A rental firm lends machines to landscapers, caretakers and householders. Many of them trim long garden hedges with hand-held trimmers, tire quickly and leave wavy faces. The firm wants a walk-behind, battery-driven cart that carries two powered hedge cutters, one for the side and one for the top, so that one person trims both in a single pass.

Customers get ten minutes of instruction. They will run into fence posts, cross rough lawns and leave the cart out in the rain. Hitting a post must not call for spare parts or a workshop. Many hedges stand behind edging up to 0.3 m high, which the cutters must clear. Cutting and travel must stop when the operator lets go. The battery must suit the firm's 48 V chargers.

| Need | Target or limit |
|---|---|
| Volume | 150 a year |
| Factory cost | at most €4,500 |
| Top cut | 0.6 to 0.9 m above ground |
| Side cut | from 0.25 to 1.3 m above ground |
| Hedge thickness | 0.7 m, half from each side |
| Gap from cart to hedge | 0.4 to 0.55 m, adjustable from the handle |
| Shoots | up to 10 mm thick |
| Speed | cutting, at most 2 km/h; between hedges, at least 3.5 km/h |
| Ground | 5 % rise, 10 % cross slope, 25 mm hollows |
| Work per charge | 1.5 h at a mean draw of 900 W |
| Doorway | 1.2 m wide, 2.1 m high |
| Mass | at most 220 kg |
| Loads | 300 N push on the handle; 60 N drag and 1 kg of clippings on each cutter; 200 N downward on the side cutter's support |

The designer's answer:

**What the hedge asks of the cart**

The cutters work far outside the wheels, and that governs most of the design. The top cutter must reach 0.35 m into a hedge that starts 0.55 m from the cart. With a deck 700 wide, that is 1.25 m from the cart's middle. Each cutter drags with 60 N, and a post can stop it dead.

First I decide how to carry the two cutters. One common lift is cheapest, but lowering the top cut from 0.9 to 0.6 m would also lower the side bar by 0.3 m, into the edging. So each cutter gets its own lift.

The side cutter must also follow the gap to the hedge. An arm 600 long that swings from 450 to 600 out also moves 397 along the cart, across the top cutter's place. A straight slide moves only outward, so I use a slide. It sits on top of the tower, and a short mast hangs from its end.

**A trolley that keeps its drive wheels down**

The deck is 1,100 x 700, of 1.5 mm sheet on welded box tube. At that thickness the sheet weighs 9 kg; 3 mm would double it. The drive wheels are 280 x 80, and two casters trail behind.

With four wheels on a rigid frame, a 25 mm hollow leaves one hanging, and a differential then spins the light drive wheel. I hang both casters on a rocking beam. It turns 3.1° each way, which is 29 mm between casters 540 apart. The pivot lies 195 off the middle, toward the hedge and the overhang. A steel bar of nearly 9 kg sits on the other side.

At 197 kg, my heavy estimate, I take 193 N of rolling drag on turf, 120 N at the cutters and 97 N for the rise: 410 N. The bought transaxle gives 30 N m a wheel, or 429 N at a radius of 140 mm.

**The top cutter's tower**

Four 16 mm rods guide the lift carriage in triple-length ball bushings. The 60 N drag acts 1.0 m out and twists the carriage with 60 N m. Each rod then takes about 115 N. Over a free length of 865 mm that is 62 MPa, even if its ends were hinged. A 9 kg cutter centred 0.55 m out, with clippings and the hinge's parts, tips the carriage with about 70 N m. That is 18 N m a bushing, against the 73 it bears.

A Tr20x4 screw does the lifting. At 1,000 N it needs about 2 N m, and the worm gear motor gives nearly 4. That would put almost 2 kN behind the rising bar, enough to crush an arm. The moving weight is about 190 N, which takes 0.4 N m, so a slip coupling between worm gear and screw lets go at 0.6 N m, or about 300 N. Screw and worm hold themselves, so there is no brake. The carriage only rests on its nut. If the bar lands on a post, the nut runs on down by up to 20 mm and a switch stops the motor. The bar then bears only the carriage's weight.

With the bar out the cart is 1.7 m wide, so the bar must fold for the doorway. Folded through 90° it would lie across the right grip. I stop at 72°, where it passes about 150 mm outside the grip. Cutting drag turns the hinge with 43 N m. An M10 clamp lever pulled to 8 kN holds about 100 N m on its two friction faces. That pull takes 16 N m, or about 200 N at the lever's end, so what customers reach must be measured. A cone-ended pin finds both end positions and rides out when the bar meets a post.

**The side cutter's slide and mast**

Two profile rails run in four blocks, for 300 mm of reach. Slide, mast and cutter weigh about 32 kg. With 200 N on the support and the clippings, 525 N hang 735 mm from the cart's middle at full reach. The front blocks take about 1.3 kN each, and their rating is over 10 kN. The 40 x 40 x 4 slide beams see about 25 MPa. Braces carry the top rails' overhang.

Reach and side lift use two bought 750 N actuators with self-locking screws. The side lift needs less than 400 N at worst; the slide only has to overcome friction and the cross slope. The lift's 200 mm takes the bar's tip from 163 to 363 mm above the ground, clear of the edging on level ground.

For posts I consider a shear pin, but a customer won't have a spare. Instead, two die springs, each pressed 8 mm at 177 N/mm, squeeze the cutter's carrier between friction linings with 2.8 kN. The bar slips at about 85 N m. Drag makes 35 N m, and the mast's four bushings bear 160. A switch sees the bar leave plumb and stops cart and cutters. The operator pushes the bar back by hand.

**Two heads alike**

Both heads share gears, cranks and cases. A 500 W motor at 6,000 rpm drives 14 teeth on 70, which gives 1,200 rpm and 3.6 N m. Two opposed eccentrics of 9 mm throw move two blades against each other. Their relative travel of 36 mm just covers the 35 mm tooth pitch.

At 1.5 km/h the cart advances 10 mm a stroke, and the teeth are 20 deep. At 4 km/h it would advance 28 mm and skip. So the fast speed is allowed only with the cutters off and the top bar folded. A tolerance ring in the gear slips at 12 N m when the blades jam.

The top blades have teeth on both edges. The side blades have them on the leading edge only, so the two sets of teeth can't meet.

**Making 150 a year**

Frames are sawn tube and laser-cut plate, welded and powder coated. Guide seats are milled or faced where welding would leave them untrue. The gear case is the one piece that tempts me to a casting. A die at perhaps €30,000 would add €100 to each of the first year's 300 cases, so I mill them from 6061. Shafts, gears and eccentrics are case-hardened steel; blades are spring steel. Wheels, transaxle, actuators, bushings, rails and the control enclosure come from catalogues.

**Power, cables and stopping**

A 48 V, 36 Ah battery lies in a sealed box under the deck. Its door faces away from the hedge, with the battery's handle and the main fuses just behind it. Travel and cutting need both hold-to-run levers gripped, and a relay demands a fresh grip after each stop. The lifts and the slide work from a spring-return joystick. Cables climb one tower post and hang in free loops to each moving part.

**Assembly and service**

Trolley, tower base, transaxle and casters go together first, then the battery box. The lift carriage is set over its screw, the tower frame is lowered over both, and the rods slide in from above. The top cutter goes on next. The mast is built on the bench and lowered on to the slide bed. Side cutter, controls and harness follow, and the battery last. In service the battery slides out sideways, the box can be let down to the floor with its cables still plugged in, and each head has a grease nipple.

**Check against the brief**

- Top cut: met, 0.52 to 1.03 m.
- Side cut: met, 0.2 to 1.46 m. Above the top cutter's range that bar must be folded.
- Half of 0.7 m thickness: met. At a gap of 0.55 m the top teeth still reach about 0.42 m in.
- Gap: met, 0.33 to 0.63 m.
- Edging: to be tested. With the side lift raised the tip clears 0.3 m by 63 mm, but a 25 mm hollow under the right drive wheel takes about 52 of them at the 0.55 m gap. If sag and tyres take the other 11, the lift needs more upward travel.
- Posts: to be tested. Going forward, both bars yield and are pushed back by hand; in reverse the top bar can't yield while it is out. So reverse works only with that bar folded, as the fast speed does, though backing out then takes longer. Folded, the bar has its tip 0.33 m to the side of its hinge. A post there swings it out against the clamp's 100 N m at about 300 N, and the spine sees under 60 MPa.
- Shoots of 10 mm: to be tested. The tooth gaps are 15 mm at the root.
- Speed: met by the gearing and controller settings, 1.5 and 4 km/h.
- Rise: to be tested. Thrust suffices up to 210 kg. At 220 it takes 444 N (290 x 220 / 197 + 120), 3 % over the transaxle's rating, so the motor's heat on a long rise must be tested too. The lighter drive wheel may carry only about 350 N and then needs a grip of 0.6, which wet turf may not give. So the transaxle has a differential lock, worked by a toggle on the control box, to let the heavier wheel pull too; turning is stiff while it's in.
- Cross slope: missed with a hollow and the support's load. I estimate tipping near 10°, against 5.7° asked, but a hollow under the low wheel adds 2.5°. At full reach about 1,850 N then stand 0.12 m inside the line from the right drive wheel to the rocker's pivot, and 0.64 m above it. That leaves 50 N m against tipping. 200 N on the side cutter's support takes 140 and the clippings take 16, so 106 N m are missing. The present bar fills its bay, so added mass must lie along the deck's left edge, where each kilogram gives back 5 N m. Bare balance takes 21 kg, nearly all that the mass limit leaves. A counterweight with some margin has to be worked out together with a lighter mast, a reach that ends nearer the 0.55 m gap, or a wider stance.
- Hollows: met, 29 mm.
- Work per charge: to be tested. 30 Ah would last 1.6 h when new, but fall short with age. To last 1.5 h at 80 % of its capacity the battery has 36 Ah (1,350 / 0.8 / 48 = 35.2); its 1,728 Wh at 900 W are 1.9 h when new.
- Doorway: met, 1.06 m wide and 1.89 m high, folded and drawn in.
- Mass: to be weighed, as the added counterweight isn't sized yet. Estimates of 172 to 197 kg leave at least 23 kg for it, and bare balance alone takes 21.
- Loads: met at the sections worked above. The handle's posts see 31 MPa, and mild steel yields at 235. The mast's 12 mm rods are still to be worked out. So is steering: with the differential open, the drags turn the cart with about 114 N m (60 x 1.0 + 60 x 0.9), or 125 N sideways at the handle. Cutting with the lock in, or a motor for each wheel, may answer that.
- Stopping on release: met by the circuit; stopping distance and the blades' run-down to be tested.
- Ten minutes of instruction: to be tested with first-time customers.
- Rain: boxes with gaskets, the battery's with drain holes in its floor; to be tested. The slide's bare steel rails need a coating or covers.
- 48 V charging: through a socket in the box's door; to be tested with the firm's chargers.
- Volume: met by processes without dedicated dies.
- Cost: not costed. Milled cases, catalogue drives and a stock enclosure serve it, but a priced parts list must come before release.

Some weaknesses stay open. The side bar has its full 31° of breakaway only with the top bar folded. With that bar out it swings 6 to 18° backward and then leans on it, and nothing enforces the order. The post tests must show that neither bends, or the bars must stand further apart. Raising the top bar under a rail or bough can bend it. When the coupling slips, about 110 N are left at the bar beyond the moving weight, and perhaps 240 N where the screw is well greased. That can still pinch an arm, so the force left at the bar must be measured. Both call for a switch that trips when the rising bar is held down; the model has none yet. The motor's current is no safe guide, as cold grease in the worm can take more of it than the 190 N do. The side cutter cuts only going forward, and the operator sets every distance by eye.

The model that follows doesn't have the added counterweight, and I hold its release until that is settled.

design.py (build123d, millimetres) builds the pieces and their assembly, and ends with product, the parts list, where each made piece names the folder of its shop programs. Its other words: bodies: what moves as one, the first standing still; joins: how the copies of a body hold; joints: a tree, each at 0 in the pose drawn; stops: copies that meet at the end of a range; loops: pins that close a linkage; couples: gears, screws, belts and cables; rolls: how it runs on the floor; cables: drawn only; order: each copy with the way it comes from, and how far; show: about six seconds of the product at work; along: threaded on before the wire is fixed; yearly: how many are made in a year; spec: the ratings, loads, sizes and flows of such a product; drives: what moves each axis; tools: tool points with their payload. Part 1 of 5:

FILE: design.py
"""Cart-mounted hedge trimmer: an electric platform trolley, a tower with a lifting top cutter, and a sliding mast with a side cutter."""

import math
from collections import namedtuple

from build123d import *

# The trolley travels along x with its handle at -x; the hedge lies at -y.

corners = lambda size: [(i * size[0] / 2, j * size[1] / 2) for i in (-1, 1) for j in (-1, 1)]

# ---- Trolley
DECK_L, DECK_W, DECK_R, DECK_T, DECK_TOP = 1100, 700, 80, 1.5, 315
RIM_W, RIM_H, RIM_GAP, TUBE_WALL = 20, 40, 1, 2  # the gap is the root of a butt weld
DECK_UNDER = DECK_TOP - DECK_T
FRAME_MID, FRAME_UNDER = DECK_UNDER - RIM_H / 2, DECK_UNDER - RIM_H
RAIL, RAIL_WALL, RAIL_Y = 40, 2, 215  # two rails, and cross members under the handle and at both ends of the battery box
RAIL_L, CROSS_L, CROSS_X = DECK_L - 2 * RIM_W, 2 * RAIL_Y - RAIL, (-520, -200, 140)
STRINGER_L = CROSS_X[1] - CROSS_X[0] - RIM_W  # one ahead of each handle post
OUTRIGGER_L, OUTRIGGER_Y = DECK_W / 2 - RIM_W - RAIL_Y - RAIL / 2, (DECK_W / 2 - RIM_W + RAIL_Y + RAIL / 2) / 2  # two close the frame over the battery box
WEIGHT = (310, 90, 40)  # a flat bar opposite the cutters balances their overhang
WEIGHT_STUDS, WEIGHT_HOLE, WEIGHT_SINK, STUD_L, STUD_FLANGE = corners((250, 56)), 8, 17, 50, 13  # it hangs on weld studs, so the deck over the battery box isn't pierced for it
SLEEVE_D, SLEEVE_TAP, TOWER_HOLE = 16, 20, 12  # blind tapped sleeves in the rails take the tower's bolts
WELD_PLAY = 0.2  # round a tube or bar that is welded into a hole
EDGE_BREAK = 0.3  # on the open cut edges of sheet that is too large to tumble
HARNESS_AT, HARNESS_HOLE = (-110, -60), 44  # three cables rise through deck and tower base
HARNESS_R, HARNESS_LANES, HARNESS_D = 9, {"control": 200, "top": 320, "side": 80}, 10
BRACKET_T, BRACKET_R = 4, 4

WHEEL_D, WHEEL_W, WHEEL_X, WHEEL_Y, WHEEL_RIM_D, TREADS = 280, 80, 300, 282, 200, 24
WHEEL_PCD, HUB_FACE, WHEEL_DISC_T, CAP_D, CAP_SEAT, VALVE_AT = 92, 14, 4, 66, 44, (84, 35)
WHEEL_BORE, HUB_SPIGOT, HUB_PLAY = 50, 3, 0.1  # the spigot is so short that the wheel leaves it inside the deck's rim
AXLE_Z, AXLE_D, AXLE_END, AXLE_PAD = WHEEL_D / 2, 50, 250, 30
RELEASE_L, RELEASE_ANGLE, RELEASE_TURN = 170, 30, 15  # the brake's release lever is reached under the deck's front edge
U_BOLT_D, U_BOLT_R, U_BOLT_LEG, U_BOLT_THREAD = 10, 30, 56, 25
HANGER_W, HANGER_T, HANGER_R, HANGER_Z = 170, 10, 12, AXLE_Z + AXLE_PAD  # the hanger's legs take the blow when a wheel meets a kerb

CASTER_X, CASTER_Y, CASTER_H, CASTER_D, CASTER_W, CASTER_TRAIL = -380, 270, 240, 200, 50, 50
CASTER_PLATE, CASTER_HOLES = (115, 100, 5), (85, 72)  # plate of a 200 mm industrial caster
CORE_D, FORK_GAP, FORK_T, CASTER_TREADS = 110, 58, 4, 20

# ---- Rocker of the casters
# It lets all four wheels follow the ground, so neither drive wheel goes light. Its pivot lies toward the hedge, under the overhang.
Shoulder = namedtuple("Shoulder", "d length thread thread_l head head_h")  # ISO 7379 shoulder screws
ROCKER_Y, ROCKER_W, ROCKER_H, ROCKER_WALL, ROCKER_END = -195, 40, 30, 3, 215
ROCKER_Z, ROCKER_L = CASTER_H - ROCKER_H / 2, ROCKER_END - ROCKER_Y - ROCKER_H / 2
ROCKER_PIN, ROCKER_HUB_L, ROCKER_BORE, ROCKER_PLAY = Shoulder(16, 120, 12, 18, 24, 11), 103, 20, 0.5
ROCKER_BUSH_L, ROCKER_FLANGE, ROCKER_FLANGE_T = 18, 24, 2
MOUNT_L, MOUNT_W, MOUNT_T, MOUNT_NECK, MOUNT_TAIL, MOUNT_WINDOW = 120, 100, 10, 92, 110, 60
LUG_GAP, LUG_R, LUG_TOE, LUG_TOP = ROCKER_HUB_L + 2 * ROCKER_FLANGE_T + ROCKER_PLAY, 20, 70, 80
ROCK = math.degrees(math.atan((FRAME_UNDER - CASTER_H - MOUNT_T) / (RAIL_Y + RAIL / 2 - ROCKER_Y)))  # until the left mount meets its rail

HANDLE_X, HANDLE_Y, HANDLE_W, HANDLE_H = -530, 140, 40, 30
HANDLE_RISE, HANDLE_BEND, HANDLE_R, HANDLE_TOP, BAR_ALONG = 363, 22, 120, 230, 194
LEAN = Vector(-math.sin(math.radians(HANDLE_BEND)), 0, math.cos(math.radians(HANDLE_BEND)))
KNEE = Vector(-HANDLE_R * (1 - LEAN.Z), 0, HANDLE_RISE - HANDLE_R * LEAN.X)
BAR_X, BAR_Z = HANDLE_X + (KNEE + LEAN * BAR_ALONG).X, DECK_UNDER + (KNEE + LEAN * BAR_ALONG).Z
BAR_D, BAR_L, GRIP_L = 22, 654, 110  # 22 mm handlebar, for standard grips
THROTTLE_W, RUN_LEVER_W, RUN_LEVER_L = 30, 24, 140  # a hold-to-run lever for each hand
PANEL_W, PANEL_H, PANEL_T, PANEL_Z = 300, 155, 2.5, 602

# ---- Control box: a stock IP65 enclosure of 240 x 120 x 90
BOX_W, BOX_L, BOX_H, BOX_R, BOX_WALL, LID_H, SHELF_T, DRAFT = 120, 240, 63, 6, 3, 26, 3, 1
BOX_X, BOX_Z = BAR_X + 9, BAR_Z + BAR_D / 2 + SHELF_T
BOX_SCREWS, LID_SCREWS, LID_SEAT, LID_INSERT_L = (68, 200), (BOX_W - 2 * BOX_R, BOX_L - 2 * BOX_R), 3.5, 13
LID_GASKET_T, LID_GAP, LID_STOP = 3, 2, 7  # the lid squeezes closed-cell foam by a third and seats on four stops
LID_RIM, LID_SKIRT = 2, 6
LID_Z, BOX_TOP = BOX_Z + BOX_H + LID_GAP, BOX_Z + BOX_H + LID_GAP + LID_H
GLAND_Z, GLAND_Y, GRIP_GLAND_Y = 42, (-30, 2, 34, 66), (-88, -60, 94)
JOYSTICK_AT, KEY_AT, STOP_AT, TOGGLES_AT = (0, -62), (-22, 15), (22, 62), ((24, -8), (-26, 52), (-26, 78), (24, 20))
GAUGE_AT = (-22, -22)  # a flat battery gauge
PANEL_HOLE, PANEL_NECK, PANEL_DEPTH, TOGGLE_HOLE, TOGGLE_DEPTH = 22.5, 14, 34, 6.3, 18  # 22 mm panel devices
BOARD_W, BOARD_L, BOARD_T, BOARD_RISE, BOARD_BOSS, BOARD_INSERT_L = 96, 176, 1.6, 9, 6.5, 6  # relay board
BOARD_HOLES = [(x, y) for x in (-43, 43) for y in (-83, 0, 83)]
PLUG_H = 14
PLUGS = {"supply": (33, -34), "lift": (33, -1), "reach": (33, 32), "side": (33, 67), "trunk": (33, -62), "throttle": (-38, -52), "joystick": (-38, -35),
         "select": (-38, -16), "cut": (-38, 44), "left lever": (-38, 66), "right lever": (-38, -68), "stop": (-38, 11), "fold": (-38, 24), "lock": (33, 16)}

# ---- Battery box and what it holds
# A welded tray, sealed against the frame above it. Its door is on the side away from the hedge: the battery's handle and plug and all fuses lie just behind it.
BAY_X, BAY_L, BAY_NEAR, BAY_FAR, BAY_Z, BAY_T, BAY_R, BAY_LIP = -30, 320, -191.5, 324, 137, 1.5, 1.5, 22
SEAL_T, SEAL_GAP, SPACER_HEAD = 6, 4, 13  # closed-cell foam, squeezed by a third until the rivet nuts' heads bear
BAY_H, BAY_FLOOR, BAY_SCREWS_Y = FRAME_UNDER - SEAL_GAP - BAY_Z, BAY_Z + BAY_T, (-160, 0, 160)
FRAME_W, FRAME_SILL, OPENING_W, OPENING_H = BAY_L + 2 * BAY_LIP, 14, 304, 118
DOOR_Y, DOOR_TOP, DOOR_FLANGE = BAY_FAR + BAY_T + SEAL_GAP, BAY_H - BAY_T - 1, 15
DOOR_SCREWS = [(s * (BAY_L + BAY_LIP) / 2, z) for s in (-1, 1) for z in (14, 102)]
BATTERY, BATTERY_HANDLE, BATTERY_X = (165, 300, 116), (124, 35, 20), -66
BATTERY_Y = DOOR_Y - SEAL_GAP - BATTERY_HANDLE[1] - BATTERY[1] / 2
SB50, SB50_DEPTH, SB50_POLES, SB50_GRIP, SB50_AT = (48, 37, 16), 15, 16, 0.04, (BATTERY[0] / 2, 121, 85)  # the housing of an SB50 plug
STOP_PIN_L, STOP_SLEEVE = 16, (8.4, 15, 14)
STOP_PINS = [(BATTERY_X + x, BATTERY_Y - (BATTERY[1] + STOP_SLEEVE[1]) / 2) for x in (-50, 50)]  # the door's pads press the battery against these
PAD_L, PAD_W, PAD_X = 50, 30, 32
STRAP_W, STRAP_T, STRAP_R, STRAP_PLAY, STRAPS_Y = 30, 2, 2, 1, (75, 205)
# Each unit: place in the box, size, distance of its two screws
UNITS = {"fuse": ((56, 302), (60, 24, 22), 44), "contactor": ((60, 190), (56, 46, 65), 40), "precharge": ((60, 130), (56, 36, 20), 44),
         "converter": ((-105, -150), (74, 56, 32), 58), "block": ((122, 240), (54, 150, 30), 38), "travel": ((70, -150), (130, 62, 45), 112),
         "top": ((80, -80), (120, 56, 40), 104), "side": ((80, -15), (120, 56, 40), 104)}
BAY_OUTLET, BAY_GLAND, BAY_VENT, BREATHER_D = (-135, 90), 20, (-60, 105), 12
DRAINS, DRAIN_D = [(x, y) for x in (-150, 150) for y in (BAY_NEAR + 6, BAY_FAR - 6)], 5  # one in each corner of the floor
CHARGE_AT = (-120, 85)  # the charge socket, in the door

# ---- Tower
TOWER_X, BASE_L, BASE_W, BASE_H, PLATE_T, PLATE_R = 120, 570, 540, 50, 6, 8
BASE_TOP = DECK_TOP + BASE_H
TOWER_BOLTS = [(x, y) for x in (-200, 0, 200) for y in (-RAIL_Y, RAIL_Y)]
SPACER_D, SPACER_WALL = 20, 3
POST, POST_X, POST_Y = 30, 185, 110
FOOT_L, FOOT_W, FOOT_T, FOOT_BOLT = 100, 44, 6, 36
POST_Z, RING_TOP, BEAM_H, TOWER_TOP = BASE_TOP + FOOT_T, 1250, 50, 1500
HEAD_TOP, TOP_RAIL_UNDER = RING_TOP + PLATE_T, TOWER_TOP - POST
LONG_BEAM_L, SHORT_BEAM_L = 2 * POST_X - POST, 2 * POST_Y - POST
MAST_X, TOP_RAIL_X, TOP_RAIL_FRONT = 200, 105, -335
TOP_RAIL_L = POST_Y + POST / 2 - TOP_RAIL_FRONT
BRACE_RUN, BRACE_ANGLE = 180, 40
BRACE_L, BRACE_RISE = BRACE_RUN / math.cos(math.radians(BRACE_ANGLE)), BRACE_RUN * math.tan(math.radians(BRACE_ANGLE))

# ---- Lift of the top cutter
LIFT_Z, LIFT_DOWN, LIFT_UP, CARRIAGE_T = 883, 455, 65, 8  # travel
SPOT_DEPTH, SPOT_PLAY = 1, 2  # the bushings' seats are faced after welding
LIFT_SEAT_Z = LIFT_Z + SPOT_DEPTH
# Tooling holes hold carriage, shelf and slide bed on the mill's table
CARRIAGE_TOOLING, SHELF_TOOLING, BED_TOOLING = corners((140, 100)), [(-57, 0), (57, 0), (0, -70)], [(0, -260), (0, -60), (-65, 140), (65, 140)]
ROD_D, ROD_FIT, ROD_CHAMFER = 16, 0.05, 1
RODS = [(x, y) for x in (-125, 125) for y in (-60, 60)]
FLANGE_D, FLANGE_T, FLANGE_BOSS, FLANGE_H, FLANGE_PCD, FLANGE_SET_Z = 54, 6, 28, 26, 41, 17
ROD_L = HEAD_TOP + FLANGE_H - BASE_TOP
# Triple-length ball bushings bear the overhung cutters: TRK16 takes 73 N m and TRK12 40 N m
Bushing = namedtuple("Bushing", "bore body length flange flats thick pcd screw")
BUSHING_16, BUSHING_12 = Bushing(16, 32, 103, 54, 42, 8, 43, 5), Bushing(12, 26, 84, 46, 35, 6, 36, 4)
BUFFER_H = LIFT_SEAT_Z - BUSHING_16.thick - LIFT_DOWN - BASE_TOP - FLANGE_H
BUFFER_Z = LIFT_SEAT_Z - BUSHING_16.thick + BUSHING_16.length + LIFT_UP
STOP_D, STOP_WALL, STOP_L = 22, 2.5, RING_TOP - BUFFER_Z - BUFFER_H  # tubes from the upper buffers to the head plate
SCREW_Y, SCREW_D, SCREW_LEAD, NUT_D, NUT_PCD = -30, 20, 4, 30, 40  # Tr20x4 screw
# The carriage only rests on its nut. If the bar lands on something, the nut runs on down four shoulder screws and trips a switch
NUT_FLANGE, NUT_FLANGE_T, NUT_FLOAT, NUT_HOLE, FLOAT_SWITCH_Z, SWITCH_GAP = 50, 10, 20, 6.3, 22, 1
NUT_GUIDE = Shoulder(6, NUT_FLANGE_T + NUT_FLOAT, 5, 9.5, 10, 4.5)
HOUSING_D, HOUSING_T, HOUSING_BOSS, HOUSING_H, HOUSING_PCD, HOUSING_BORE = 76, 10, 46, 22, 61, 26
BEARING_6002, BEARING_6001, BEARING_608 = (15, 20.4, 32, 9), (12, 17.1, 28, 8), (8, 12.5, 22, 7)  # bore, inner ring, outside, width
seat_bore, slip_bore = (lambda bearing: bearing[2] - 0.01), (lambda bearing: bearing[2] + 0.01)  # M7 and H7
SCREW_Z = BASE_TOP + HOUSING_H - BEARING_6002[3]
WORM_BOX_H, WORM_SCREWS, WORM_SHAFT, WORM_SHAFT_L, WORM_FLAT = 66, (54, 54), 14, 24, 6  # size 30 worm gearbox
COUPLING_D, COUPLING_L, COUPLING_Z = 40, 45, RING_TOP - WORM_BOX_H - WORM_SHAFT_L - 1  # it slips at 0.6 N m, so that the rising bar can't crush an arm, and slides down the screw to free the motor
CARRIAGE_L, CARRIAGE_W, TONGUE_W, FLAG_REACH, FLAG_W = 310, 172, 80, 198, 26
RIB_X, RIB_H, RIB_END_H, RIB_FROM = 30, 36, 18, 70  # the ribs stop more than a finger's 25 mm above the base
SENSOR_Z, SENSOR_HOLE, SENSOR_GAP = (LIFT_Z + CARRIAGE_T / 2 - LIFT_DOWN, LIFT_Z + CARRIAGE_T / 2 + LIFT_UP), 12.5, 2

# ---- Fold hinge of the top cutter
FOLD_Y, FOLD_RANGE, SWING_Z = -290, 72, 1001
COLUMN_D, COLUMN_SPIGOT, COLUMN_BORE, COLUMN_SINK = 40, 32, 24, 2
COLUMN_L = SWING_Z - COLUMN_SINK - LIFT_Z
BUSH_L, BUSH_FLANGE, BUSH_FLANGE_T, BUSH_PRESS = 18, 30, 1.5, 0.04
PIN_D, PIN_PLAY, PIN_HEAD, PIN_HEAD_H, PIN_THREAD, PIN_THREAD_L, PIN_END_PLAY = 20, 0.1, 34, 5, 12, 22, 0.5
PIN_RELIEF, PIN_RELIEF_L = 1.2, 3
PIN_L = SWING_Z + PLATE_T - LIFT_Z + BUSH_FLANGE_T + PIN_END_PLAY
DISC_D, DISC_T, LOCK_R, LEVER_ANGLE, INDEX_ANGLE, INDEX_HOLE, INDEX_LIFT = 116, 10, 42, 90 - FOLD_RANGE / 2, 310, 4, 7
INDEX_SINK = 8  # the pin's cone rides out of its countersink, so a bar that meets a post swings back against the clamp's friction
LOCK_SLOT, FOLD_OVER = 11.5, 1  # the slot lets the fold run a degree past each index hole
SWING_HEEL = 30  # the swing plate's flanges run on so far behind the pin
FOLD_SWITCH_R, FOLD_SWITCH_EAR, FOLD_SWITCH_SINK, FOLD_TAIL_ANGLE = 80, 26, 16, 90  # two switches in the disc's ears see the plate's tail: bar out, and bar folded

# ---- Reach slide and mast
REACH_IN, REACH_OUT, SIDE_DOWN, SIDE_UP = 200, 100, 140, 60  # travel
BED_FRONT, BED_REAR, BED_Z = -285, 165, 1471
BED_W = 2 * TOP_RAIL_X - POST - 2
BED_TAB, TAB_HOLE, BED_SHIM = 20, 7.5, 1  # the bed is milled loose, and screwed under six tabs with shims chosen so that it isn't twisted
BED_TABS = [(s * (TOP_RAIL_X - (POST + BED_TAB) / 2), y) for s in (-1, 1) for y in (-274, -52, 105)]
GUIDE_X, GUIDE_H, GUIDE_L, GUIDE_START, GUIDE_HOLES = 65, 28, 500, 20, range(10, 500, 60)  # HGR15 rail
GUIDE_W, GUIDE_FACING, RAIL_SEAT_W, BLOCK_SEAT_W, GUIDE_SEAT_R = 15, 0.8, 18, 38, 5  # milled seats of rails and blocks
BLOCK_Y, BLOCK_SCREWS, BLOCK_SEAT_L = (-230, -100), (26, 26), 72  # HGH15CA blocks
SLIDE_Z, SLIDE_BEAM, SLIDE_WALL, SLIDE_L = BED_Z + PLATE_T - GUIDE_FACING + GUIDE_H, 40, 4, 530
BEAM_Z = SLIDE_Z - GUIDE_FACING + SLIDE_BEAM / 2
SLIDE_FLANGE_H, SLIDE_FLANGE_T, SLIDE_BOLTS = 52, 10, corners((108, 22))  # beams, tie and flange are a flat frame, milled alone and bolted to the mast
SLIDE_STOP_D, SLIDE_STOP_L, SLIDE_STOP_TAP, SLIDE_STOP_GAP = 16, 45, 18, 3  # it meets the slide's tie before a rail can leave its blocks
MAST_W, MAST_D, MAST_Y, MAST_TUBE, MAST_FOOT, MAST_TOP, MAST_PLATE_T = 170, 230, -615, 20, 1245, 1881, 4
MAST_REAR, MAST_POST_L = MAST_Y + MAST_D / 2, MAST_TOP - MAST_FOOT
SLIDE_Y = MAST_REAR + PLATE_T + SLIDE_FLANGE_T
SLIDE_TIE_Y = SLIDE_Y + SLIDE_L - POST
SLIDE_STOP_Y = SLIDE_TIE_Y - (POST + SLIDE_STOP_D) / 2 - REACH_OUT - SLIDE_STOP_GAP
MAST_POSTS = corners((MAST_W - MAST_TUBE, MAST_D - MAST_TUBE))
MAST_RODS, MAST_ROD_D, MAST_ROD_TAP = [(x, y) for x in (-57, 57) for y in (-55, 55)], 12, 16
PLUG_W, PLUG_L = 15, 20  # tapped plugs in the posts' feet, each welded into the inner corner of its tube
MAST_PLUGS = corners((MAST_W - 2 * MAST_TUBE + 2 * TUBE_WALL + PLUG_W, MAST_D - 2 * MAST_TUBE + 2 * TUBE_WALL + PLUG_W))
BACK_Z, BACK_H = 1420, 130
CLEVIS_W, CLEVIS_H, CLEVIS_WALL, CLEVIS_L, CLEVIS_EYE, EYE_D = 30, 40, 4, 30, 28, 8.2
EYE_W, CLIP_T, CLIP_Z = CLEVIS_W - 2 * CLEVIS_WALL - 1, 0.7, CLEVIS_W + 0.5  # DIN 6799 clip of size 6
ACTUATOR_DEAD = 120  # closed length less stroke
REACH_Z, REACH_ROD_Y = BED_Z - CLEVIS_EYE, MAST_REAR + PLATE_T + CLEVIS_EYE
REACH_EYE_Y = REACH_ROD_Y + ACTUATOR_DEAD + 2 * REACH_IN + REACH_OUT
SIDE_ACTUATOR_Y = 25
SIDE_ROD_Z = MAST_TOP - CLEVIS_EYE - ACTUATOR_DEAD - SIDE_DOWN - 2 * SIDE_UP
SHELF_Z = SIDE_ROD_Z - CLEVIS_EYE - CARRIAGE_T
SIDE_X, SIDE_Z, CARRIER_Y, CARRIER_W, CARRIER_D, CARRIER_Z, CARRIER_H = 270, 1578, -845, 148, 90, 1357, 180
CHEEK_Y, CHEEK_W, CHEEK_H, CHEEK_BOLTS = -794, 72, 92, (28, 54, 80)

# ---- Breakaway of the side cutter, in the cutter's own directions
# Two springs squeeze the carrier between two linings with 2.8 kN. The bar swings either way at about 85 N m: over twice the cutting drag, and half of what the mast's bushings bear.
BREAK_X, BREAK_R, BREAK_RANGE, BREAK_PIN, BREAK_PIN_L, BREAK_BORE, BREAK_HOLE = 84, 48, 30, 12, 24, 12.1, 10.2
BREAK_SEAT = BREAK_PIN - 0.02  # the pin is pressed into the cutter plate
BREAK_SCREWS = [(BREAK_X, s * BREAK_R) for s in (-1, 1)]
LINING_D, LINING_W, LINING_T, LINING_WINDOW = 126, 80, 3, (56, 60)
SPRING_D, SPRING_BORE, SPRING_FREE, SPRING_FITTED = 20, 10.4, 38, 30
WEB_Z = -PLATE_T - LINING_T
SPRING_Z = WEB_Z - LINING_T - 2 * BRACKET_T
SIDE_FLANGE_TO = 16  # the cutter plate's flanges swing clear of the carrier
POINTER_X, POINTER_W, POINTER_ROOT = 203, 6, 24  # a switch in the carrier sees the plate's pointer only while the bar hangs plumb

# ---- Cutter: x runs from the crank along the bar, z from the mounting face toward the cover
TOP_Y = -442
MODULE, PINION_TEETH, GEAR_TEETH, SHIFT, BACKLASH = 1, 14, 70, 0.3, 0.08
PINION_X = -MODULE * (PINION_TEETH + GEAR_TEETH) / 2
THROW, ROD_CENTRES = 9, 70
CASE_R, LOBE_R, NECK_X, NECK_W, COVER_END, NOSE_END = 41, 19, 80, 48, 120, 142
CASE_H, CASE_FLOOR, LUG_H, EAR_R, FOOT_R, GASKET_T, GASKET_GAP, COVER_T = 37.6, 11, 14, 10, 6.5, 0.5, 0.4, 12
ROOM_R, PINION_ROOM_R, CHANNEL_W, CHANNEL_END, EXIT_W, CORNER_R = 37, 12.5, 32, 89.5, 23, 4.5
CRANK_RELIEF, PINION_RELIEF, RELIEF_DEPTH, BEARING_FLOAT = 23, 18, 1, 0.1
WEAR_T, NIPPLE_D, NIPPLE_Z = 0.5, 6, 25  # 30 g of lithium EP2 grease a head, topped up through the nipple every 25 hours
NIPPLE_X = PINION_X - LOBE_R
MOTOR_D, MOTOR_L, MOTOR_PCD, MOTOR_SPIGOT, SPIGOT_DEPTH = 86, 110, 72, PINION_RELIEF, 3
MOTOR_HOLES = [(PINION_X + MOTOR_PCD / 2 * math.cos(math.radians(a)), MOTOR_PCD / 2 * math.sin(math.radians(a))) for a in (150, 210, 90, 270)]
EARS, MOTOR_SCREWS = MOTOR_HOLES[:2], MOTOR_HOLES[2:]
# Six screws a side; the first two stand nearer the pinion, where the wall has room for them
COVER_SCREWS = [(x, s * y) for x, y in ((-46, 15.5), (-32, 24.5), (24, 32.5), (50, 26), (74, 20.5), (100, 18)) for s in (-1, 1)]
COVER_DOWELS, DOWEL_D, DOWEL_L, DOWEL_DEPTH = [(62, -22), (62, 22)], 4, 12, 7
COVER_TAP, COVER_BOSS, DOWEL_SLIP, SEAT_LEAD = 10, 8, DOWEL_D + 0.02, 0.4
RIM_BOSSES, RIB_BOSS_X, RIB_BOSS = [(x, s * y) for x, y in ((-14, 33), (37, 28), (62, 22)) for s in (-1, 1)], 84, 14
FOOT_WINDOW, FOOT_WINDOW_AT, EAR_WASHER = (13, 9), (-57.5, 19.5), (5.3, 15, 1.2)  # the windows under the ears have round ends
FIELD_DEPTH, FIELD_RIM, FIELD_RIB, FIELD_R, COVER_EDGE = 2.5, 4, 4, 2.2, 0.6
ROOT_BOLTS, NOSE_SCREWS = (104, 132), [(132, -17.5), (132, 17.5)]
FELT_X, FELT_SLOT, FELT_W, FELT_T, FELT_SQUEEZE, FELT_POCKET, HEAD_POCKET = 114, 36, 33, 6, 0.4, 2.4, 11.5
GEAR_Z, GEAR_W, GEAR_BORE, GEAR_PLAY, CRANK_D, CRANK_PRESS, CRANK_COLLAR, CRANK_FLANGE = 14, 8, 20, 0.2, 14, 0.02, 16, 24
SLIP_SEAT, SLIP_W, SLIP_PRESS, GEAR_LAND, LAND_PLAY = 18, 6, 0.04, 1.6, 0.05  # a tolerance ring lets the gear slip at 12 N m when the blades jam
KEY_W, KEY_L, KEY_SINK, KEY_RISE, KEY_Z = 5, 14, 3, 2.3, 30  # DIN 6885 A 5 x 5
ECCENTRIC_D, ECCENTRIC_H, ECCENTRIC_FLANGE, ECCENTRIC_FLANGE_T, RUN_PLAY = 38, 7.8, 44, 2.5, 0.06
UNDERCUT, UNDERCUT_DEPTH = 1.5, 0.5
CRANK_SHOULDER = GEAR_Z + GEAR_W + GEAR_PLAY
BLADE_MID = CRANK_SHOULDER + ECCENTRIC_H
# Each bearing has one tight ring: on its shaft in the case, in its seat in the cover. So the cover lifts off by hand.
CRANK_TOP, SEAT_PRESS, SEAT_SLIP = 39, 0.009, 0.008  # k5 and g5
PINION_NECK, PINION_W, PINION_TAIL, PINION_FLAT = 11, 9, 14, 3
CON_T, CON_BIG, CON_SMALL, CON_SHANK = 5, 47, 19, 13
BLADE_EYE, WRIST_PLAY, WRIST_PRESS, WRIST_L, WRIST_EDGE = 12, 0.08, 0.02, 7.5, 0.2  # a hardened pin, pressed flush with the rod's back, runs in the blade's eye
WRIST_D = BLADE_EYE - WRIST_PLAY
BLADE_T, BLADE_PLAY, BLADE_LAND, BEVEL = 2.5, 0.15, 0.3, 45
SHANK_W, BODY_W, TEETH_W, BODY_FROM = 22, 28, 68, 152
BLADE_BACK = 9.5  # the side blades have teeth on the leading edge only; their straight backs lie within spine and keeper
BOTH_EDGES, SIDE_INNER_EDGES, SIDE_OUTER_EDGES = (-1, 1), (-1,), (1,)  # the sides in y that have teeth; the outer blade lies turned over
TOOTH_PITCH, TOOTH_ROOT, TOOTH_TIP, FIRST_TOOTH = 35, 20, 11, 175
SIDE_TEETH, TOP_TEETH, SIDE_BAR_END, TOP_BAR_END = 31, 21, 1275, 925
SPINE, SPINE_FROM, KEEPER_T, GUIDE_D, GUIDE_SLOT, SPINE_HOLE = 20, 96, 4, 12, 12.3, 6.2
SLOT_SPARE = 2  # at each end of a blade's slots: the aluminium spine grows more than the steel
GUIDE_GAP = 2 * (BLADE_T + BLADE_PLAY)
SPINE_Z, KEEPER_Z = BLADE_MID - GUIDE_GAP / 2 - SPINE, BLADE_MID + GUIDE_GAP / 2
SPINE_SEAT, EXIT_Z = SPINE + 0.2, SPINE_Z + SPINE - 0.5
FIRST_GUIDE, SIDE_GUIDE_PITCH, TOP_GUIDE_PITCH = 240, 140, 160
SIDE_GUIDES, TOP_GUIDES = range(FIRST_GUIDE, SIDE_BAR_END, SIDE_GUIDE_PITCH), range(FIRST_GUIDE, TOP_BAR_END, TOP_GUIDE_PITCH)
HEAD_PLATE_W, HEAD_PLATE_FROM, HEAD_FLANGE, HEAD_FLANGE_TO, NUT_ROOM = 130, -98, 38, 32, 15
SIDE_SHEATH = [(146, -44, 42, -16, 46), (185, -62, 44, -17, 47), (260, -62, 46, -18, 48), (340, -52, 44, -18, 48), (440, -44, 45, -17, 47), (580, -44, 44, -17, 47),
               (720, -44, 43, -17, 47), (840, -46, 43, -18, 48), (900, -47, 43, -18, 48), (960, -54, 43, -19, 49), (1020, -76, 44, -20, 50), (1075, -72, 44, -21, 51),
               (1130, -66, 46, -22, 52), (1190, -70, 52, -25, 56), (1250, -72, 58, -26, 58), (1282, -60, 48, -18, 50), (1296, -36, 26, -2, 36)]
TOP_SHEATH = [(146, -42, 42, -14, 46), (230, -44, 44, -16, 48), (350, -44, 44, -15, 50), (480, -44, 44, -15, 54), (600, -44, 44, -16, 58), (690, -44, 44, -14, 62),
              (760, -45, 44, -14, 72), (815, -47, 44, -18, 108), (865, -48, 42, -25, 146), (905, -48, 42, -24, 130), (932, -42, 40, -14, 84), (946, -22, 22, 4, 52)]
SIDE_STRAPS, TOP_STRAPS, SHEATH_STRAP_W, SHEATH_STRAP_T, SHEATH_GRIP = (185, 1130), (230,), 20, 2, 1
FLAP_Y, FLAP_Z, FLAP_ROOM_Z, FLAP_OPEN = -7, 58, 14, 90  # the side sheath's flap closes it behind the teeth

# Standard fasteners by thread: head or width across flats, and height
CAP_HEADS = {3: (5.5, 3), 4: (7, 4), 5: (8.5, 5), 6: (10, 6), 8: (13, 8)}
BUTTON_HEADS = {4: (7.6, 2.2), 6: (10.5, 3.3), 10: (17.5, 5.5)}
HEX_HEADS = {6: (10, 4), 8: (13, 5.3), 10: (16, 6.4), 12: (18, 7.5)}
LOCKNUTS = {4: (7, 3.2, 5), 6: (10, 5.2, 7), 10: (16, 8.4, 11.4), 12: (18, 10.8, 14.4)}
WASHERS = {6: (6.4, 12, 1.6), 10: (10.5, 20, 2), 12: (13, 24, 2.5)}
WELD_NUTS = {8: (14, 6.5), 12: (19, 9.5)}
CLEAR = {3: 3.4, 4: 4.5, 5: 5.5, 6: 6.6, 8: 9, 10: 11}
CLINCH_HOLE, RIVET_NUT_HOLE = 8.7, 9  # both M6
SEAL_WASHER_T = 0.8

X, Y, Z = Vector(1, 0, 0), Vector(0, 1, 0), Vector(0, 0, 1)
ON_BASE = (Align.CENTER, Align.CENTER, Align.MIN)
CUT = Mode.SUBTRACT


# ---------------------------------------------------------------- Features
def on(point, z_dir, x_dir=None):
    """A place at point whose z runs along z_dir."""
    z_dir = Vector(z_dir)
    return Plane(point, x_dir or (X if abs(z_dir.X) < 0.01 else Y), z_dir).location


def polar(radius, angle):
    return radius * math.cos(math.radians(angle)), radius * math.sin(math.radians(angle))


def boss(point, along, d, length, mode=Mode.ADD):
    with Locations(on(point, along)):
        Cylinder(d / 2, length, align=ON_BASE, mode=mode)


def holes(points, d, z, depth):
    """Holes from the height z upward."""
    with Locations(*[(x, y, z) for x, y in points]):
        Cylinder(d / 2, depth, align=ON_BASE, mode=CUT)


def block(x0, x1, y0, y1, z0, z1, radius=0, mode=Mode.ADD):
    with BuildSketch(Plane.XY.offset(z0), mode=Mode.PRIVATE) as plan:
        with Locations(((x0 + x1) / 2, (y0 + y1) / 2)):
            RectangleRounded(x1 - x0, y1 - y0, radius) if radius else Rectangle(x1 - x0, y1 - y0)
    extrude(plan.sketch, z1 - z0, dir=Z, mode=mode)


def circles(points, d, mode=CUT):
    with Locations(*points):
        Circle(d / 2, mode=mode)


def outline(points, radius=0):
    with BuildSketch() as sketch:
        with BuildLine():
            Polyline(*points, close=True)
        make_face()
        if radius:
            fillet(sketch.vertices(), radius)
    face = sketch.face()
    return Sketch([face if face.normal_at().Z > 0 else -face])


def half_section(points):
    """Points (radius, z), to be revolved about z."""
    return Plane.XZ * outline(points)


def box_section(w, h, wall):
    with BuildSketch() as sketch:
        RectangleRounded(w, h, 1.5 * wall)
        RectangleRounded(w - 2 * wall, h - 2 * wall, 0.5 * wall, mode=CUT)
    return sketch.sketch


def folded_section(points, thickness, radius):
    """Sheet along a centre line, with an inside radius at each fold."""
    with BuildSketch() as sketch:
        with BuildLine():
            FilletPolyline(*points, radius=radius + thickness / 2)
        trace(line_width=thickness)
    return sketch.sketch


def channel_section(width, depth, thickness, radius):
    half, web = (width - thickness) / 2, thickness / 2
    return folded_section([(-half, depth), (-half, web), (half, web), (half, depth)], thickness, radius)


def box_tube(w, h, wall, length):
    with BuildPart() as part:
        extrude(box_section(w, h, wall), length)
    return part.part


def round_tube(d, wall, length):
    with BuildPart() as part:
        with BuildSketch():
            Circle(d / 2)
            Circle(d / 2 - wall, mode=CUT)
        extrude(amount=length)
    return part.part


def turned(points):
    with BuildPart() as part:
        revolve(half_section(points), Axis.Z)
    return part.part


def ring_profile(bore, outside, height, edge):
    r0, r1 = bore / 2, outside / 2
    return [(r0, edge), (r0 + edge, 0), (r1 - edge, 0), (r1, edge), (r1, height - edge), (r1 - edge, height), (r0 + edge, height), (r0, height - edge)]


def hexagon(across_flats, z, height, mode=Mode.ADD):
    with BuildSketch(Plane.XY.offset(z), mode=Mode.PRIVATE) as sketch:
        RegularPolygon(across_flats / 2, 6, major_radius=False)
    extrude(sketch.sketch, height, mode=mode)


def gear_outline(teeth, shift):
    """Involute teeth of 20 degrees, the first on +x."""
    pressure, pitch = math.radians(20), MODULE * teeth / 2
    base, tip, root = pitch * math.cos(pressure), tip_radius(teeth, shift), pitch - MODULE * (1.25 - shift)
    involute = lambda a: math.tan(a) - a
    at_pitch = (MODULE * (math.pi / 2 + 2 * shift * math.tan(pressure)) - BACKLASH) / (2 * pitch)
    half = lambda r: math.degrees(at_pitch + involute(pressure) - involute(math.acos(min(base / r, 1))))
    start, step = max(base, root + 0.3 * MODULE), 360 / teeth
    flank = [(r, half(r)) for r in (start, (start + tip) / 2, tip)]
    with BuildSketch() as sketch:
        with BuildLine():
            for k in range(teeth):
                a = k * step
                ThreePointArc(*[polar(r, a - h) for r, h in flank])
                ThreePointArc(polar(tip, a - half(tip)), polar(tip, a), polar(tip, a + half(tip)))
                ThreePointArc(*[polar(r, a + h) for r, h in flank[::-1]])
                ThreePointArc(polar(start, a + half(start)), polar(root, a + step / 2), polar(start, a + step - half(start)))
        make_face()
    return sketch.sketch


# ---------------------------------------------------------------- Trolley
DECK_HOLES = [(TOWER_X + x, y) for x, y in TOWER_BOLTS]


def deck_blank():
    """The tower's holes begin as tooling holes."""
    with BuildPart() as part:
        with BuildSketch():
            RectangleRounded(DECK_L, DECK_W, DECK_R)
            circles(DECK_HOLES, CLEAR[6])
            circles([HARNESS_AT], HARNESS_HOLE)
            with Locations((HANDLE_X, -HANDLE_Y), (HANDLE_X, HANDLE_Y)):  # the handle posts stand on the frame
                Rectangle(HANDLE_W + 1, HANDLE_H + 1, mode=CUT)
        extrude(amount=DECK_T)
    return part.part


def make_deck_sheet():
    with BuildPart() as part:
        add(deck_blank())
        chamfer([edge for face in part.faces().filter_by(Plane.XY) for edge in face.outer_wire().edges()], EDGE_BREAK)
        holes(DECK_HOLES, TOWER_HOLE, 0, DECK_T)
    return part.part


def make_deck_rim():
    x, y = (DECK_L - RIM_W) / 2, (DECK_W - RIM_W) / 2
    with BuildPart() as part:
        with BuildLine() as path:
            FilletPolyline((-RIM_GAP / 2, y), (-x, y), (-x, -y), (x, -y), (x, y), (RIM_GAP / 2, y), radius=DECK_R - RIM_W / 2)
        sweep(on((-RIM_GAP / 2, y, 0), -X, Y) * box_section(RIM_W, RIM_H, TUBE_WALL), path.wire())
    return part.part


def make_deck_rail():
    """Along z, with y upward."""
    with BuildPart() as part:
        extrude(box_section(RAIL, RAIL, RAIL_WALL), RAIL_L)
        for x, _ in TOWER_BOLTS[::2]:
            boss((0, -RAIL / 2, RAIL_L / 2 + TOWER_X + x), Y, SLEEVE_D + WELD_PLAY, RAIL, CUT)
    return part.part


def make_rail_sleeve():
    with BuildPart() as part:
        boss((0, 0, 0), Z, SLEEVE_D, RAIL)
        holes([(0, 0)], 10, RAIL - SLEEVE_TAP, SLEEVE_TAP)
    return part.part


def make_cross_member():
    return box_tube(RIM_W, RIM_H, TUBE_WALL, CROSS_L)


def bearer(length, places):
    """A tube with holes for the battery box's rivet nuts; along z, with y upward."""
    with BuildPart() as part:
        extrude(box_section(RIM_W, RIM_H, TUBE_WALL), length)
        for y in places:
            boss((0, -RIM_H / 2, length / 2 - y), Y, RIVET_NUT_HOLE, TUBE_WALL, CUT)
    return part.part


def make_box_bearer():
    return bearer(CROSS_L, BAY_SCREWS_Y)


def make_box_outrigger():
    return bearer(OUTRIGGER_L, [0])


def make_counterweight():
    long, wide, high = WEIGHT
    with BuildPart() as part:
        block(-long / 2, long / 2, -wide / 2, wide / 2, -high / 2, high / 2)
        with Locations(*[(x, y, high / 2) for x, y in WEIGHT_STUDS]):
            CounterSinkHole(WEIGHT_HOLE / 2, WEIGHT_SINK / 2, counter_sink_angle=90)
    return part.part


def make_handle_stringer():
    return box_tube(HANDLE_H, RIM_H, TUBE_WALL, STRINGER_L)


def make_caster_mount():
    """Its tail points to -y, and lies on the rocker."""
    half = [(MOUNT_L / 2, MOUNT_W / 2), (MOUNT_L / 2, -MOUNT_W / 2), (MOUNT_NECK / 2, -MOUNT_W / 2), (MOUNT_NECK / 2, -CASTER_Y - ROCKER_Y), (ROCKER_W / 2, -MOUNT_TAIL)]
    with BuildPart() as part:
        with BuildSketch():
            add(outline(half + [(-x, y) for x, y in half[::-1]], 4))
            circles(corners(CASTER_HOLES), 10)
            circles([(0, 0)], MOUNT_WINDOW)
        extrude(amount=MOUNT_T)
    return part.part


def make_rocker_beam():
    return box_tube(ROCKER_W, ROCKER_H, ROCKER_WALL, ROCKER_L)


def make_rocker_hub():
    with BuildPart() as part:
        Box(ROCKER_H, ROCKER_H, ROCKER_HUB_L)
        Hole(ROCKER_BORE / 2)
    return part.part


def make_rocker_lug():
    """About the pivot; x runs with the trolley's y, and y upward. It fills the gap from rail to stringer, and its toe stops the right caster's mount."""
    under, rail, stringer = FRAME_UNDER - ROCKER_Z, RAIL / 2 - RAIL_Y - ROCKER_Y, -HANDLE_Y - HANDLE_H / 2 - ROCKER_Y
    toe = lambda out: (-out, (ROCKER_H / 2 + MOUNT_T) / math.cos(math.radians(ROCK)) + out * math.tan(math.radians(ROCK)))
    with BuildPart() as part:
        with BuildSketch() as plan:
            add(outline([toe(LUG_TOE), toe(LUG_R), (-LUG_R, -LUG_R), (LUG_R, -LUG_R), (stringer, under), (stringer, LUG_TOP), (rail, LUG_TOP), (rail, under), (-LUG_TOE, under)]))
            fillet(plan.vertices().group_by(Axis.Y)[0], LUG_R - 2)
            circles([(0, 0)], ROCKER_PIN.d)
        extrude(amount=PLATE_T)
    return part.part


def make_axle_hanger():
    with BuildPart() as part:
        extrude(Plane.XZ * channel_section(HANGER_W, FRAME_UNDER - HANGER_Z, HANGER_T, HANGER_R), RAIL / 2, both=True)
        holes([(-U_BOLT_R, 0), (U_BOLT_R, 0)], CLEAR[10], 0, HANGER_T)
    return part.part


def make_u_bolt():
    with BuildPart() as part:
        with BuildLine() as path:
            Line((-U_BOLT_R, 0, U_BOLT_LEG), (-U_BOLT_R, 0, 0))
            ThreePointArc((-U_BOLT_R, 0, 0), (0, 0, -U_BOLT_R), (U_BOLT_R, 0, 0))
            Line((U_BOLT_R, 0, 0), (U_BOLT_R, 0, U_BOLT_LEG))
        with BuildSketch(Plane((-U_BOLT_R, 0, U_BOLT_LEG))):
            Circle(U_BOLT_D / 2)
        sweep(path=path.wire())
    return part.part


def make_handle_post():
    with BuildPart() as part:
        with BuildLine() as path:
            Line((0, 0, 0), (0, 0, HANDLE_RISE))
            TangentArc((0, 0, HANDLE_RISE), KNEE, tangent=Z)
            Line(KNEE, KNEE + LEAN * HANDLE_TOP)
        sweep(box_section(HANDLE_W, HANDLE_H, TUBE_WALL), path.wire())
        boss(KNEE + LEAN * BAR_ALONG - Y * HANDLE_H, Y, BAR_D + WELD_PLAY, 2 * HANDLE_H, CUT)
    return part.part


def make_handlebar():
    return round_tube(BAR_D, TUBE_WALL, BAR_L)


def make_handle_panel():
    with BuildPart() as part:
        with BuildSketch():
            RectangleRounded(PANEL_W, PANEL_H, 4)
        extrude(amount=PANEL_T)
    return part.part


def make_box_shelf():
    with BuildPart() as part:
        with BuildSketch():
            RectangleRounded(BOX_W - 10, 2 * HANDLE_Y - HANDLE_H, 4)
            circles(corners(BOX_SCREWS), CLEAR[4])
            with Locations((22, 0)):
                RectangleRounded(40, 170, 12, mode=CUT)
        extrude(amount=SHELF_T)
    return part.part


def box_outline(more=0):
    with BuildSketch() as sketch:
        RectangleRounded(BOX_W + 2 * more, BOX_L + 2 * more, BOX_R + more)
    return sketch.sketch


def box_room():
    """The inside of the control box at its seam, round the four corner bosses."""
    with BuildSketch() as sketch:
        Rectangle(BOX_W - 2 * BOX_WALL, BOX_L - 2 * BOX_WALL)
        with Locations(*corners((BOX_W, BOX_L))):
            RectangleRounded(4 * BOX_R, 4 * BOX_R, BOX_R, mode=CUT)
        fillet([v for v in sketch.vertices() if abs(v.X) > BOX_W / 2 - BOX_WALL - 0.01 or abs(v.Y) > BOX_L / 2 - BOX_WALL - 0.01], 2.8)
    return sketch.sketch


def on_wall(y):
    """On the box's drafted front wall, at the height of the glands."""
    return on((BOX_W / 2 - (BOX_H - GLAND_Z) * math.tan(math.radians(DRAFT)), y, GLAND_Z), (polar(1, DRAFT)[0], 0, -polar(1, DRAFT)[1]))


GLAND_HOLES = [(on_wall(y), 16.4) for y in GLAND_Y] + [(on_wall(y), 12.4) for y in GRIP_GLAND_Y]


def make_control_box():
    with BuildPart() as part:
        extrude(Plane.XY.offset(BOX_H) * box_outline(), BOX_H, dir=-Z, taper=DRAFT)
        extrude(Plane.XY.offset(BOX_H) * box_room(), BOX_H - BOX_WALL, dir=-Z, taper=DRAFT, mode=CUT)
        for x, y in BOARD_HOLES:
            boss((x, y, BOX_WALL), Z, BOARD_BOSS, BOARD_RISE - BOX_WALL)
        for x, y in corners(LID_SCREWS):
            boss((x, y, BOX_H), Z, LID_STOP, LID_GAP)
        holes(BOARD_HOLES, 3, BOARD_RISE - BOARD_INSERT_L, BOARD_INSERT_L)
        holes(corners(LID_SCREWS), 4, BOX_H - LID_INSERT_L, LID_INSERT_L + LID_GAP)
        holes(corners(BOX_SCREWS), CLEAR[4], 0, BOX_WALL)
        for place, d in GLAND_HOLES:
            with Locations(place):
                Cylinder(d / 2, 4 * BOX_WALL, mode=CUT)
    return part.part


def make_control_lid():
    with BuildPart() as part:
        extrude(Plane.XY.offset(-LID_SKIRT) * box_outline(LID_RIM), LID_SKIRT + LID_H, taper=DRAFT)
        fillet(part.edges().group_by(Axis.Z)[-1], 2.5)
        extrude(box_outline(0.3), LID_SKIRT, dir=-Z, mode=CUT)
        extrude(Rot(180, 0, 0) * box_room(), LID_H - BOX_WALL, dir=Z, taper=DRAFT, mode=CUT)
        holes(corners(LID_SCREWS), CLEAR[4], 0, LID_H)
        holes(corners(LID_SCREWS), 7.5, LID_SEAT, LID_H)
        holes([JOYSTICK_AT, KEY_AT, STOP_AT, GAUGE_AT], PANEL_HOLE, 0, LID_H)
        holes(TOGGLES_AT, TOGGLE_HOLE, 0, LID_H)
    return part.part


def make_lid_gasket():
    with BuildPart() as part:
        with BuildSketch():
            add(box_outline())
            add(box_room(), mode=CUT)
            circles(corners(LID_SCREWS), LID_STOP)
        extrude(amount=LID_GASKET_T)
    return part.part


def make_relay_board():
    with BuildPart() as part:
        with BuildSketch():
            Rectangle(BOARD_W, BOARD_L)
            circles(BOARD_HOLES, 3.2)
        extrude(amount=BOARD_T)
    return part.part


BAY_HOLES = [(x - BAY_X, y) for x in CROSS_X[1:] for y in BAY_SCREWS_Y] + [(x - BAY_X, OUTRIGGER_Y) for x in CROSS_X[1:]]


def make_battery_box():
    """A floor and two walls, each with a lip under the frame."""
    wall, top = (BAY_L - BAY_T) / 2, BAY_H - BAY_T / 2
    half = [(wall, BAY_T / 2), (wall, top), (FRAME_W / 2, top)]
    with BuildPart() as part:
        extrude(Plane.XZ.offset(-BAY_NEAR) * folded_section([(-x, z) for x, z in half[::-1]] + half, BAY_T, BAY_R), BAY_FAR - BAY_NEAR, dir=Y)
        holes(BAY_HOLES, 7.5, BAY_H - BAY_T, BAY_T)
        holes([(x + s * pitch / 2, y) for (x, y), _, pitch in UNITS.values() for s in (-1, 1)], CLEAR[4], 0, BAY_T)
        holes(STOP_PINS, CLINCH_HOLE, 0, BAY_T)
        holes(DRAINS, DRAIN_D, 0, BAY_T)
        for at, d in ((BAY_OUTLET, BAY_GLAND), (BAY_VENT, BREATHER_D)):
            boss((BAY_L / 2, *at), -X, d + 0.4, BAY_T, CUT)
    return part.part

def end_lip():
    """The upper edge of an end plate, folded outward under the frame. In such a plate y is upward and z outward."""
    top = BAY_H - BAY_T / 2
    extrude(Plane.YZ * folded_section([(BAY_H - BAY_LIP, BAY_T / 2), (top, BAY_T / 2), (top, BAY_LIP)], BAY_T, BAY_R), FRAME_W / 2, both=True)


def make_box_end():
    with BuildPart() as part:
        block(-BAY_L / 2, BAY_L / 2, 0, BAY_H - BAY_LIP, 0, BAY_T)
        end_lip()
    return part.part


def door_opening():
    block(-OPENING_W / 2, OPENING_W / 2, BAY_T, BAY_T + OPENING_H, 0, SEAL_T, 2, CUT)


def make_door_frame():
    with BuildPart() as part:
        block(-FRAME_W / 2, FRAME_W / 2, -FRAME_SILL, BAY_H - BAY_LIP, 0, BAY_T)
        end_lip()
        door_opening()
        holes(DOOR_SCREWS, RIVET_NUT_HOLE, 0, BAY_T)
    return part.part


def make_battery_door():
    """Two folded edges keep it flat on its gasket."""
    with BuildPart() as part:
        extrude(Plane.YZ * Pos((DOOR_TOP - FRAME_SILL) / 2, 0) * channel_section(DOOR_TOP + FRAME_SILL, DOOR_FLANGE, BAY_T, BAY_R), FRAME_W / 2, both=True)
        holes(DOOR_SCREWS, 7.5, 0, BAY_T)
        holes([CHARGE_AT], PANEL_HOLE, 0, BAY_T)
    return part.part


def make_door_gasket():
    fold = BAY_T + BAY_R
    with BuildPart() as part:
        block(-FRAME_W / 2, FRAME_W / 2, fold - FRAME_SILL, DOOR_TOP - fold, 0, SEAL_T, 2)
        door_opening()
        holes(DOOR_SCREWS, SPACER_HEAD, 0, SEAL_T)
    return part.part


def make_box_gasket():
    fold = BAY_T + BAY_R
    with BuildPart() as part:
        block(-FRAME_W / 2, FRAME_W / 2, BAY_NEAR - BAY_LIP, BAY_FAR + BAY_LIP, 0, SEAL_T, 2)
        block(-BAY_L / 2, BAY_L / 2, BAY_NEAR - 2 * fold, BAY_FAR + 2 * fold, 0, SEAL_T, 2, CUT)
        holes(BAY_HOLES, SPACER_HEAD, 0, SEAL_T)
    return part.part


STRAP_H = BATTERY[2] + STRAP_PLAY + STRAP_T


def make_battery_strap():
    """A hoop that the battery slides under; its back is z = 0."""
    with BuildPart() as part:
        extrude(Plane.XZ * channel_section(BATTERY[0] + 2 * (STRAP_PLAY + STRAP_T), STRAP_H, STRAP_T, STRAP_R), STRAP_W / 2, both=True)
    return part.part


def make_battery_pad():
    with BuildPart() as part:
        block(-PAD_L / 2, PAD_L / 2, -PAD_W / 2, PAD_W / 2, 0, SEAL_T, 4)
    return part.part


# ---------------------------------------------------------------- Tower
POSTS = corners((2 * POST_X, 2 * POST_Y))
FOOT_BOLTS = [(x + s * FOOT_BOLT, y) for x, y in POSTS for s in (-1, 1)]
FLANGE_SCREWS = [(x + s * FLANGE_PCD / 2, y) for x, y in RODS for s in (-1, 1)]
HOUSING_SCREWS = [polar(HOUSING_PCD / 2, a) for a in (90, 210, 330)]
NUT_SCREWS = [polar(NUT_PCD / 2, a) for a in (45, 135, 225, 315)]
bushing_screws = lambda size, rods: [(x + u, y + v) for x, y in rods for u, v in corners(polar(size.pcd, 45))]
LIFT_BUSHING_SCREWS, MAST_BUSHING_SCREWS = bushing_screws(BUSHING_16, RODS), bushing_screws(BUSHING_12, MAST_RODS)
BED_SCREWS = [(s * GUIDE_X + x, at + y) for s in (-1, 1) for at in BLOCK_Y for x, y in corners(BLOCK_SCREWS)]
at_screw = lambda points: [(x, SCREW_Y + y) for x, y in points]


def make_tower_base():
    """Its top face is z = 0."""
    with BuildPart() as part:
        extrude(Plane((0, 0, 0), -Y, X) * channel_section(BASE_W, BASE_H, PLATE_T, PLATE_R), BASE_L / 2, both=True)
        holes(TOWER_BOLTS, TOWER_HOLE, -PLATE_T, PLATE_T)
        holes(FOOT_BOLTS, CLEAR[8], -PLATE_T, PLATE_T)
        holes(FLANGE_SCREWS + at_screw(HOUSING_SCREWS), 6, -PLATE_T, PLATE_T)
        holes([(HARNESS_AT[0] - TOWER_X, HARNESS_AT[1])], HARNESS_HOLE, -PLATE_T, PLATE_T)
    return part.part


def make_base_spacer():
    return round_tube(SPACER_D, SPACER_WALL, BASE_H - PLATE_T)


def make_post_foot():
    with BuildPart() as part:
        with BuildSketch():
            RectangleRounded(FOOT_L, FOOT_W, 6)
            circles([(-FOOT_BOLT, 0), (FOOT_BOLT, 0)], 10)
            circles([(0, 0)], 8)  # vent and drain
        extrude(amount=FOOT_T)
    return part.part


def make_short_post():
    return box_tube(POST, POST, TUBE_WALL, RING_TOP - POST_Z)


def make_sensor_post():
    with BuildPart() as part:
        extrude(box_section(POST, POST, TUBE_WALL), RING_TOP - POST_Z)
        for z in SENSOR_Z:
            boss((0, -POST / 2, z - POST_Z), Y, SENSOR_HOLE, POST, CUT)
    return part.part


def make_tall_post():
    return box_tube(POST, POST, TUBE_WALL, TOP_RAIL_UNDER - POST_Z)


def make_upper_post():
    return box_tube(POST, POST, TUBE_WALL, TOP_RAIL_UNDER - RING_TOP)


def make_long_beam():
    return box_tube(POST, BEAM_H, TUBE_WALL, LONG_BEAM_L)


def make_short_beam():
    return box_tube(POST, BEAM_H, TUBE_WALL, SHORT_BEAM_L)


def make_top_rail():
    return box_tube(POST, POST, TUBE_WALL, TOP_RAIL_L)


def make_brace():
    """Mitred to the post at z = 0 and to the top rail at its other end."""
    low, high = POST * math.tan(math.radians(BRACE_ANGLE)), POST / math.tan(math.radians(BRACE_ANGLE))
    with BuildPart() as part:
        extrude(Plane.XY.offset(-POST) * box_section(POST, POST, TUBE_WALL), BRACE_L + 2 * POST)
        extrude(Plane.XZ * outline([(-POST, -low), (POST, low), (POST, BRACE_L - high), (-POST, BRACE_L + high)]), POST, both=True, mode=Mode.INTERSECT)
    return part.part


def make_head_plate():
    with BuildPart() as part:
        with BuildSketch():
            RectangleRounded(2 * POST_X + 10, SHORT_BEAM_L - 4, 4)
            circles(RODS, ROD_D + 2)
            circles(FLANGE_SCREWS, 6)
            circles(at_screw(corners(WORM_SCREWS)), 7.5)
            with Locations((0, 48)):  # windows here and in the slide's bed take weight off the top
                RectangleRounded(180, 56, 12, mode=CUT)
            with Locations((-72, -32), (72, -32)):
                RectangleRounded(36, 76, 12, mode=CUT)
            with Locations((-134, 0), (134, 0)):
                RectangleRounded(52, 56, 12, mode=CUT)
        extrude(amount=PLATE_T)
    return part.part


def block_seats():
    with BuildSketch() as sketch:
        with Locations(*[(s * GUIDE_X, sum(BLOCK_Y) / 2) for s in (-1, 1)]):
            RectangleRounded(BLOCK_SEAT_W, BLOCK_Y[1] - BLOCK_Y[0] + BLOCK_SEAT_L, GUIDE_SEAT_R)
    return sketch.sketch


def bed_blank():
    with BuildPart() as part:
        with BuildSketch():
            with Locations((0, (BED_FRONT + BED_REAR) / 2)):
                RectangleRounded(BED_W, BED_REAR - BED_FRONT, 4)
            circles([(0, SLIDE_STOP_Y)], CLEAR[8])
            circles(BED_TOOLING, CLEAR[6])
            with Locations((0, 40)):
                RectangleRounded(110, 160, 12, mode=CUT)
        extrude(amount=PLATE_T)
    return part.part


def make_slide_bed():
    with BuildPart() as part:
        add(bed_blank())
        extrude(Plane.XY.offset(PLATE_T) * block_seats(), GUIDE_FACING, dir=-Z, mode=CUT)
        holes(BED_SCREWS, CLEAR[4], 0, PLATE_T)
        holes(BED_TABS, 6, 0, PLATE_T)
    return part.part


def make_bed_tab():
    with BuildPart() as part:
        with BuildSketch():
            Rectangle(BED_TAB, BED_TAB)
            circles([(0, 0)], TAB_HOLE)
        extrude(amount=PLATE_T)
    return part.part


def make_slide_stop():
    with BuildPart() as part:
        boss((0, 0, 0), Z, SLIDE_STOP_D, SLIDE_STOP_L)
        holes([(0, 0)], 8, 0, SLIDE_STOP_TAP)
    return part.part


def make_clevis():
    """A slice of channel along z, its back on y = 0."""
    with BuildPart() as part:
        with BuildSketch():
            Rectangle(CLEVIS_W, CLEVIS_H, align=(Align.CENTER, Align.MIN))
            with Locations((0, CLEVIS_WALL)):
                Rectangle(CLEVIS_W - 2 * CLEVIS_WALL, CLEVIS_H, align=(Align.CENTER, Align.MIN), mode=CUT)
        extrude(amount=CLEVIS_L / 2, both=True)
        boss((-CLEVIS_W / 2, CLEVIS_EYE, 0), X, EYE_D, CLEVIS_W, CUT)
    return part.part


def guide_rod(d, length):
    r = d / 2
    return half_section([(0, 0), (r - ROD_CHAMFER, 0), (r, ROD_CHAMFER), (r, length - ROD_CHAMFER), (r - ROD_CHAMFER, length), (0, length)])


def make_lift_rod():
    with BuildPart() as part:
        revolve(guide_rod(ROD_D, ROD_L), Axis.Z)
    return part.part
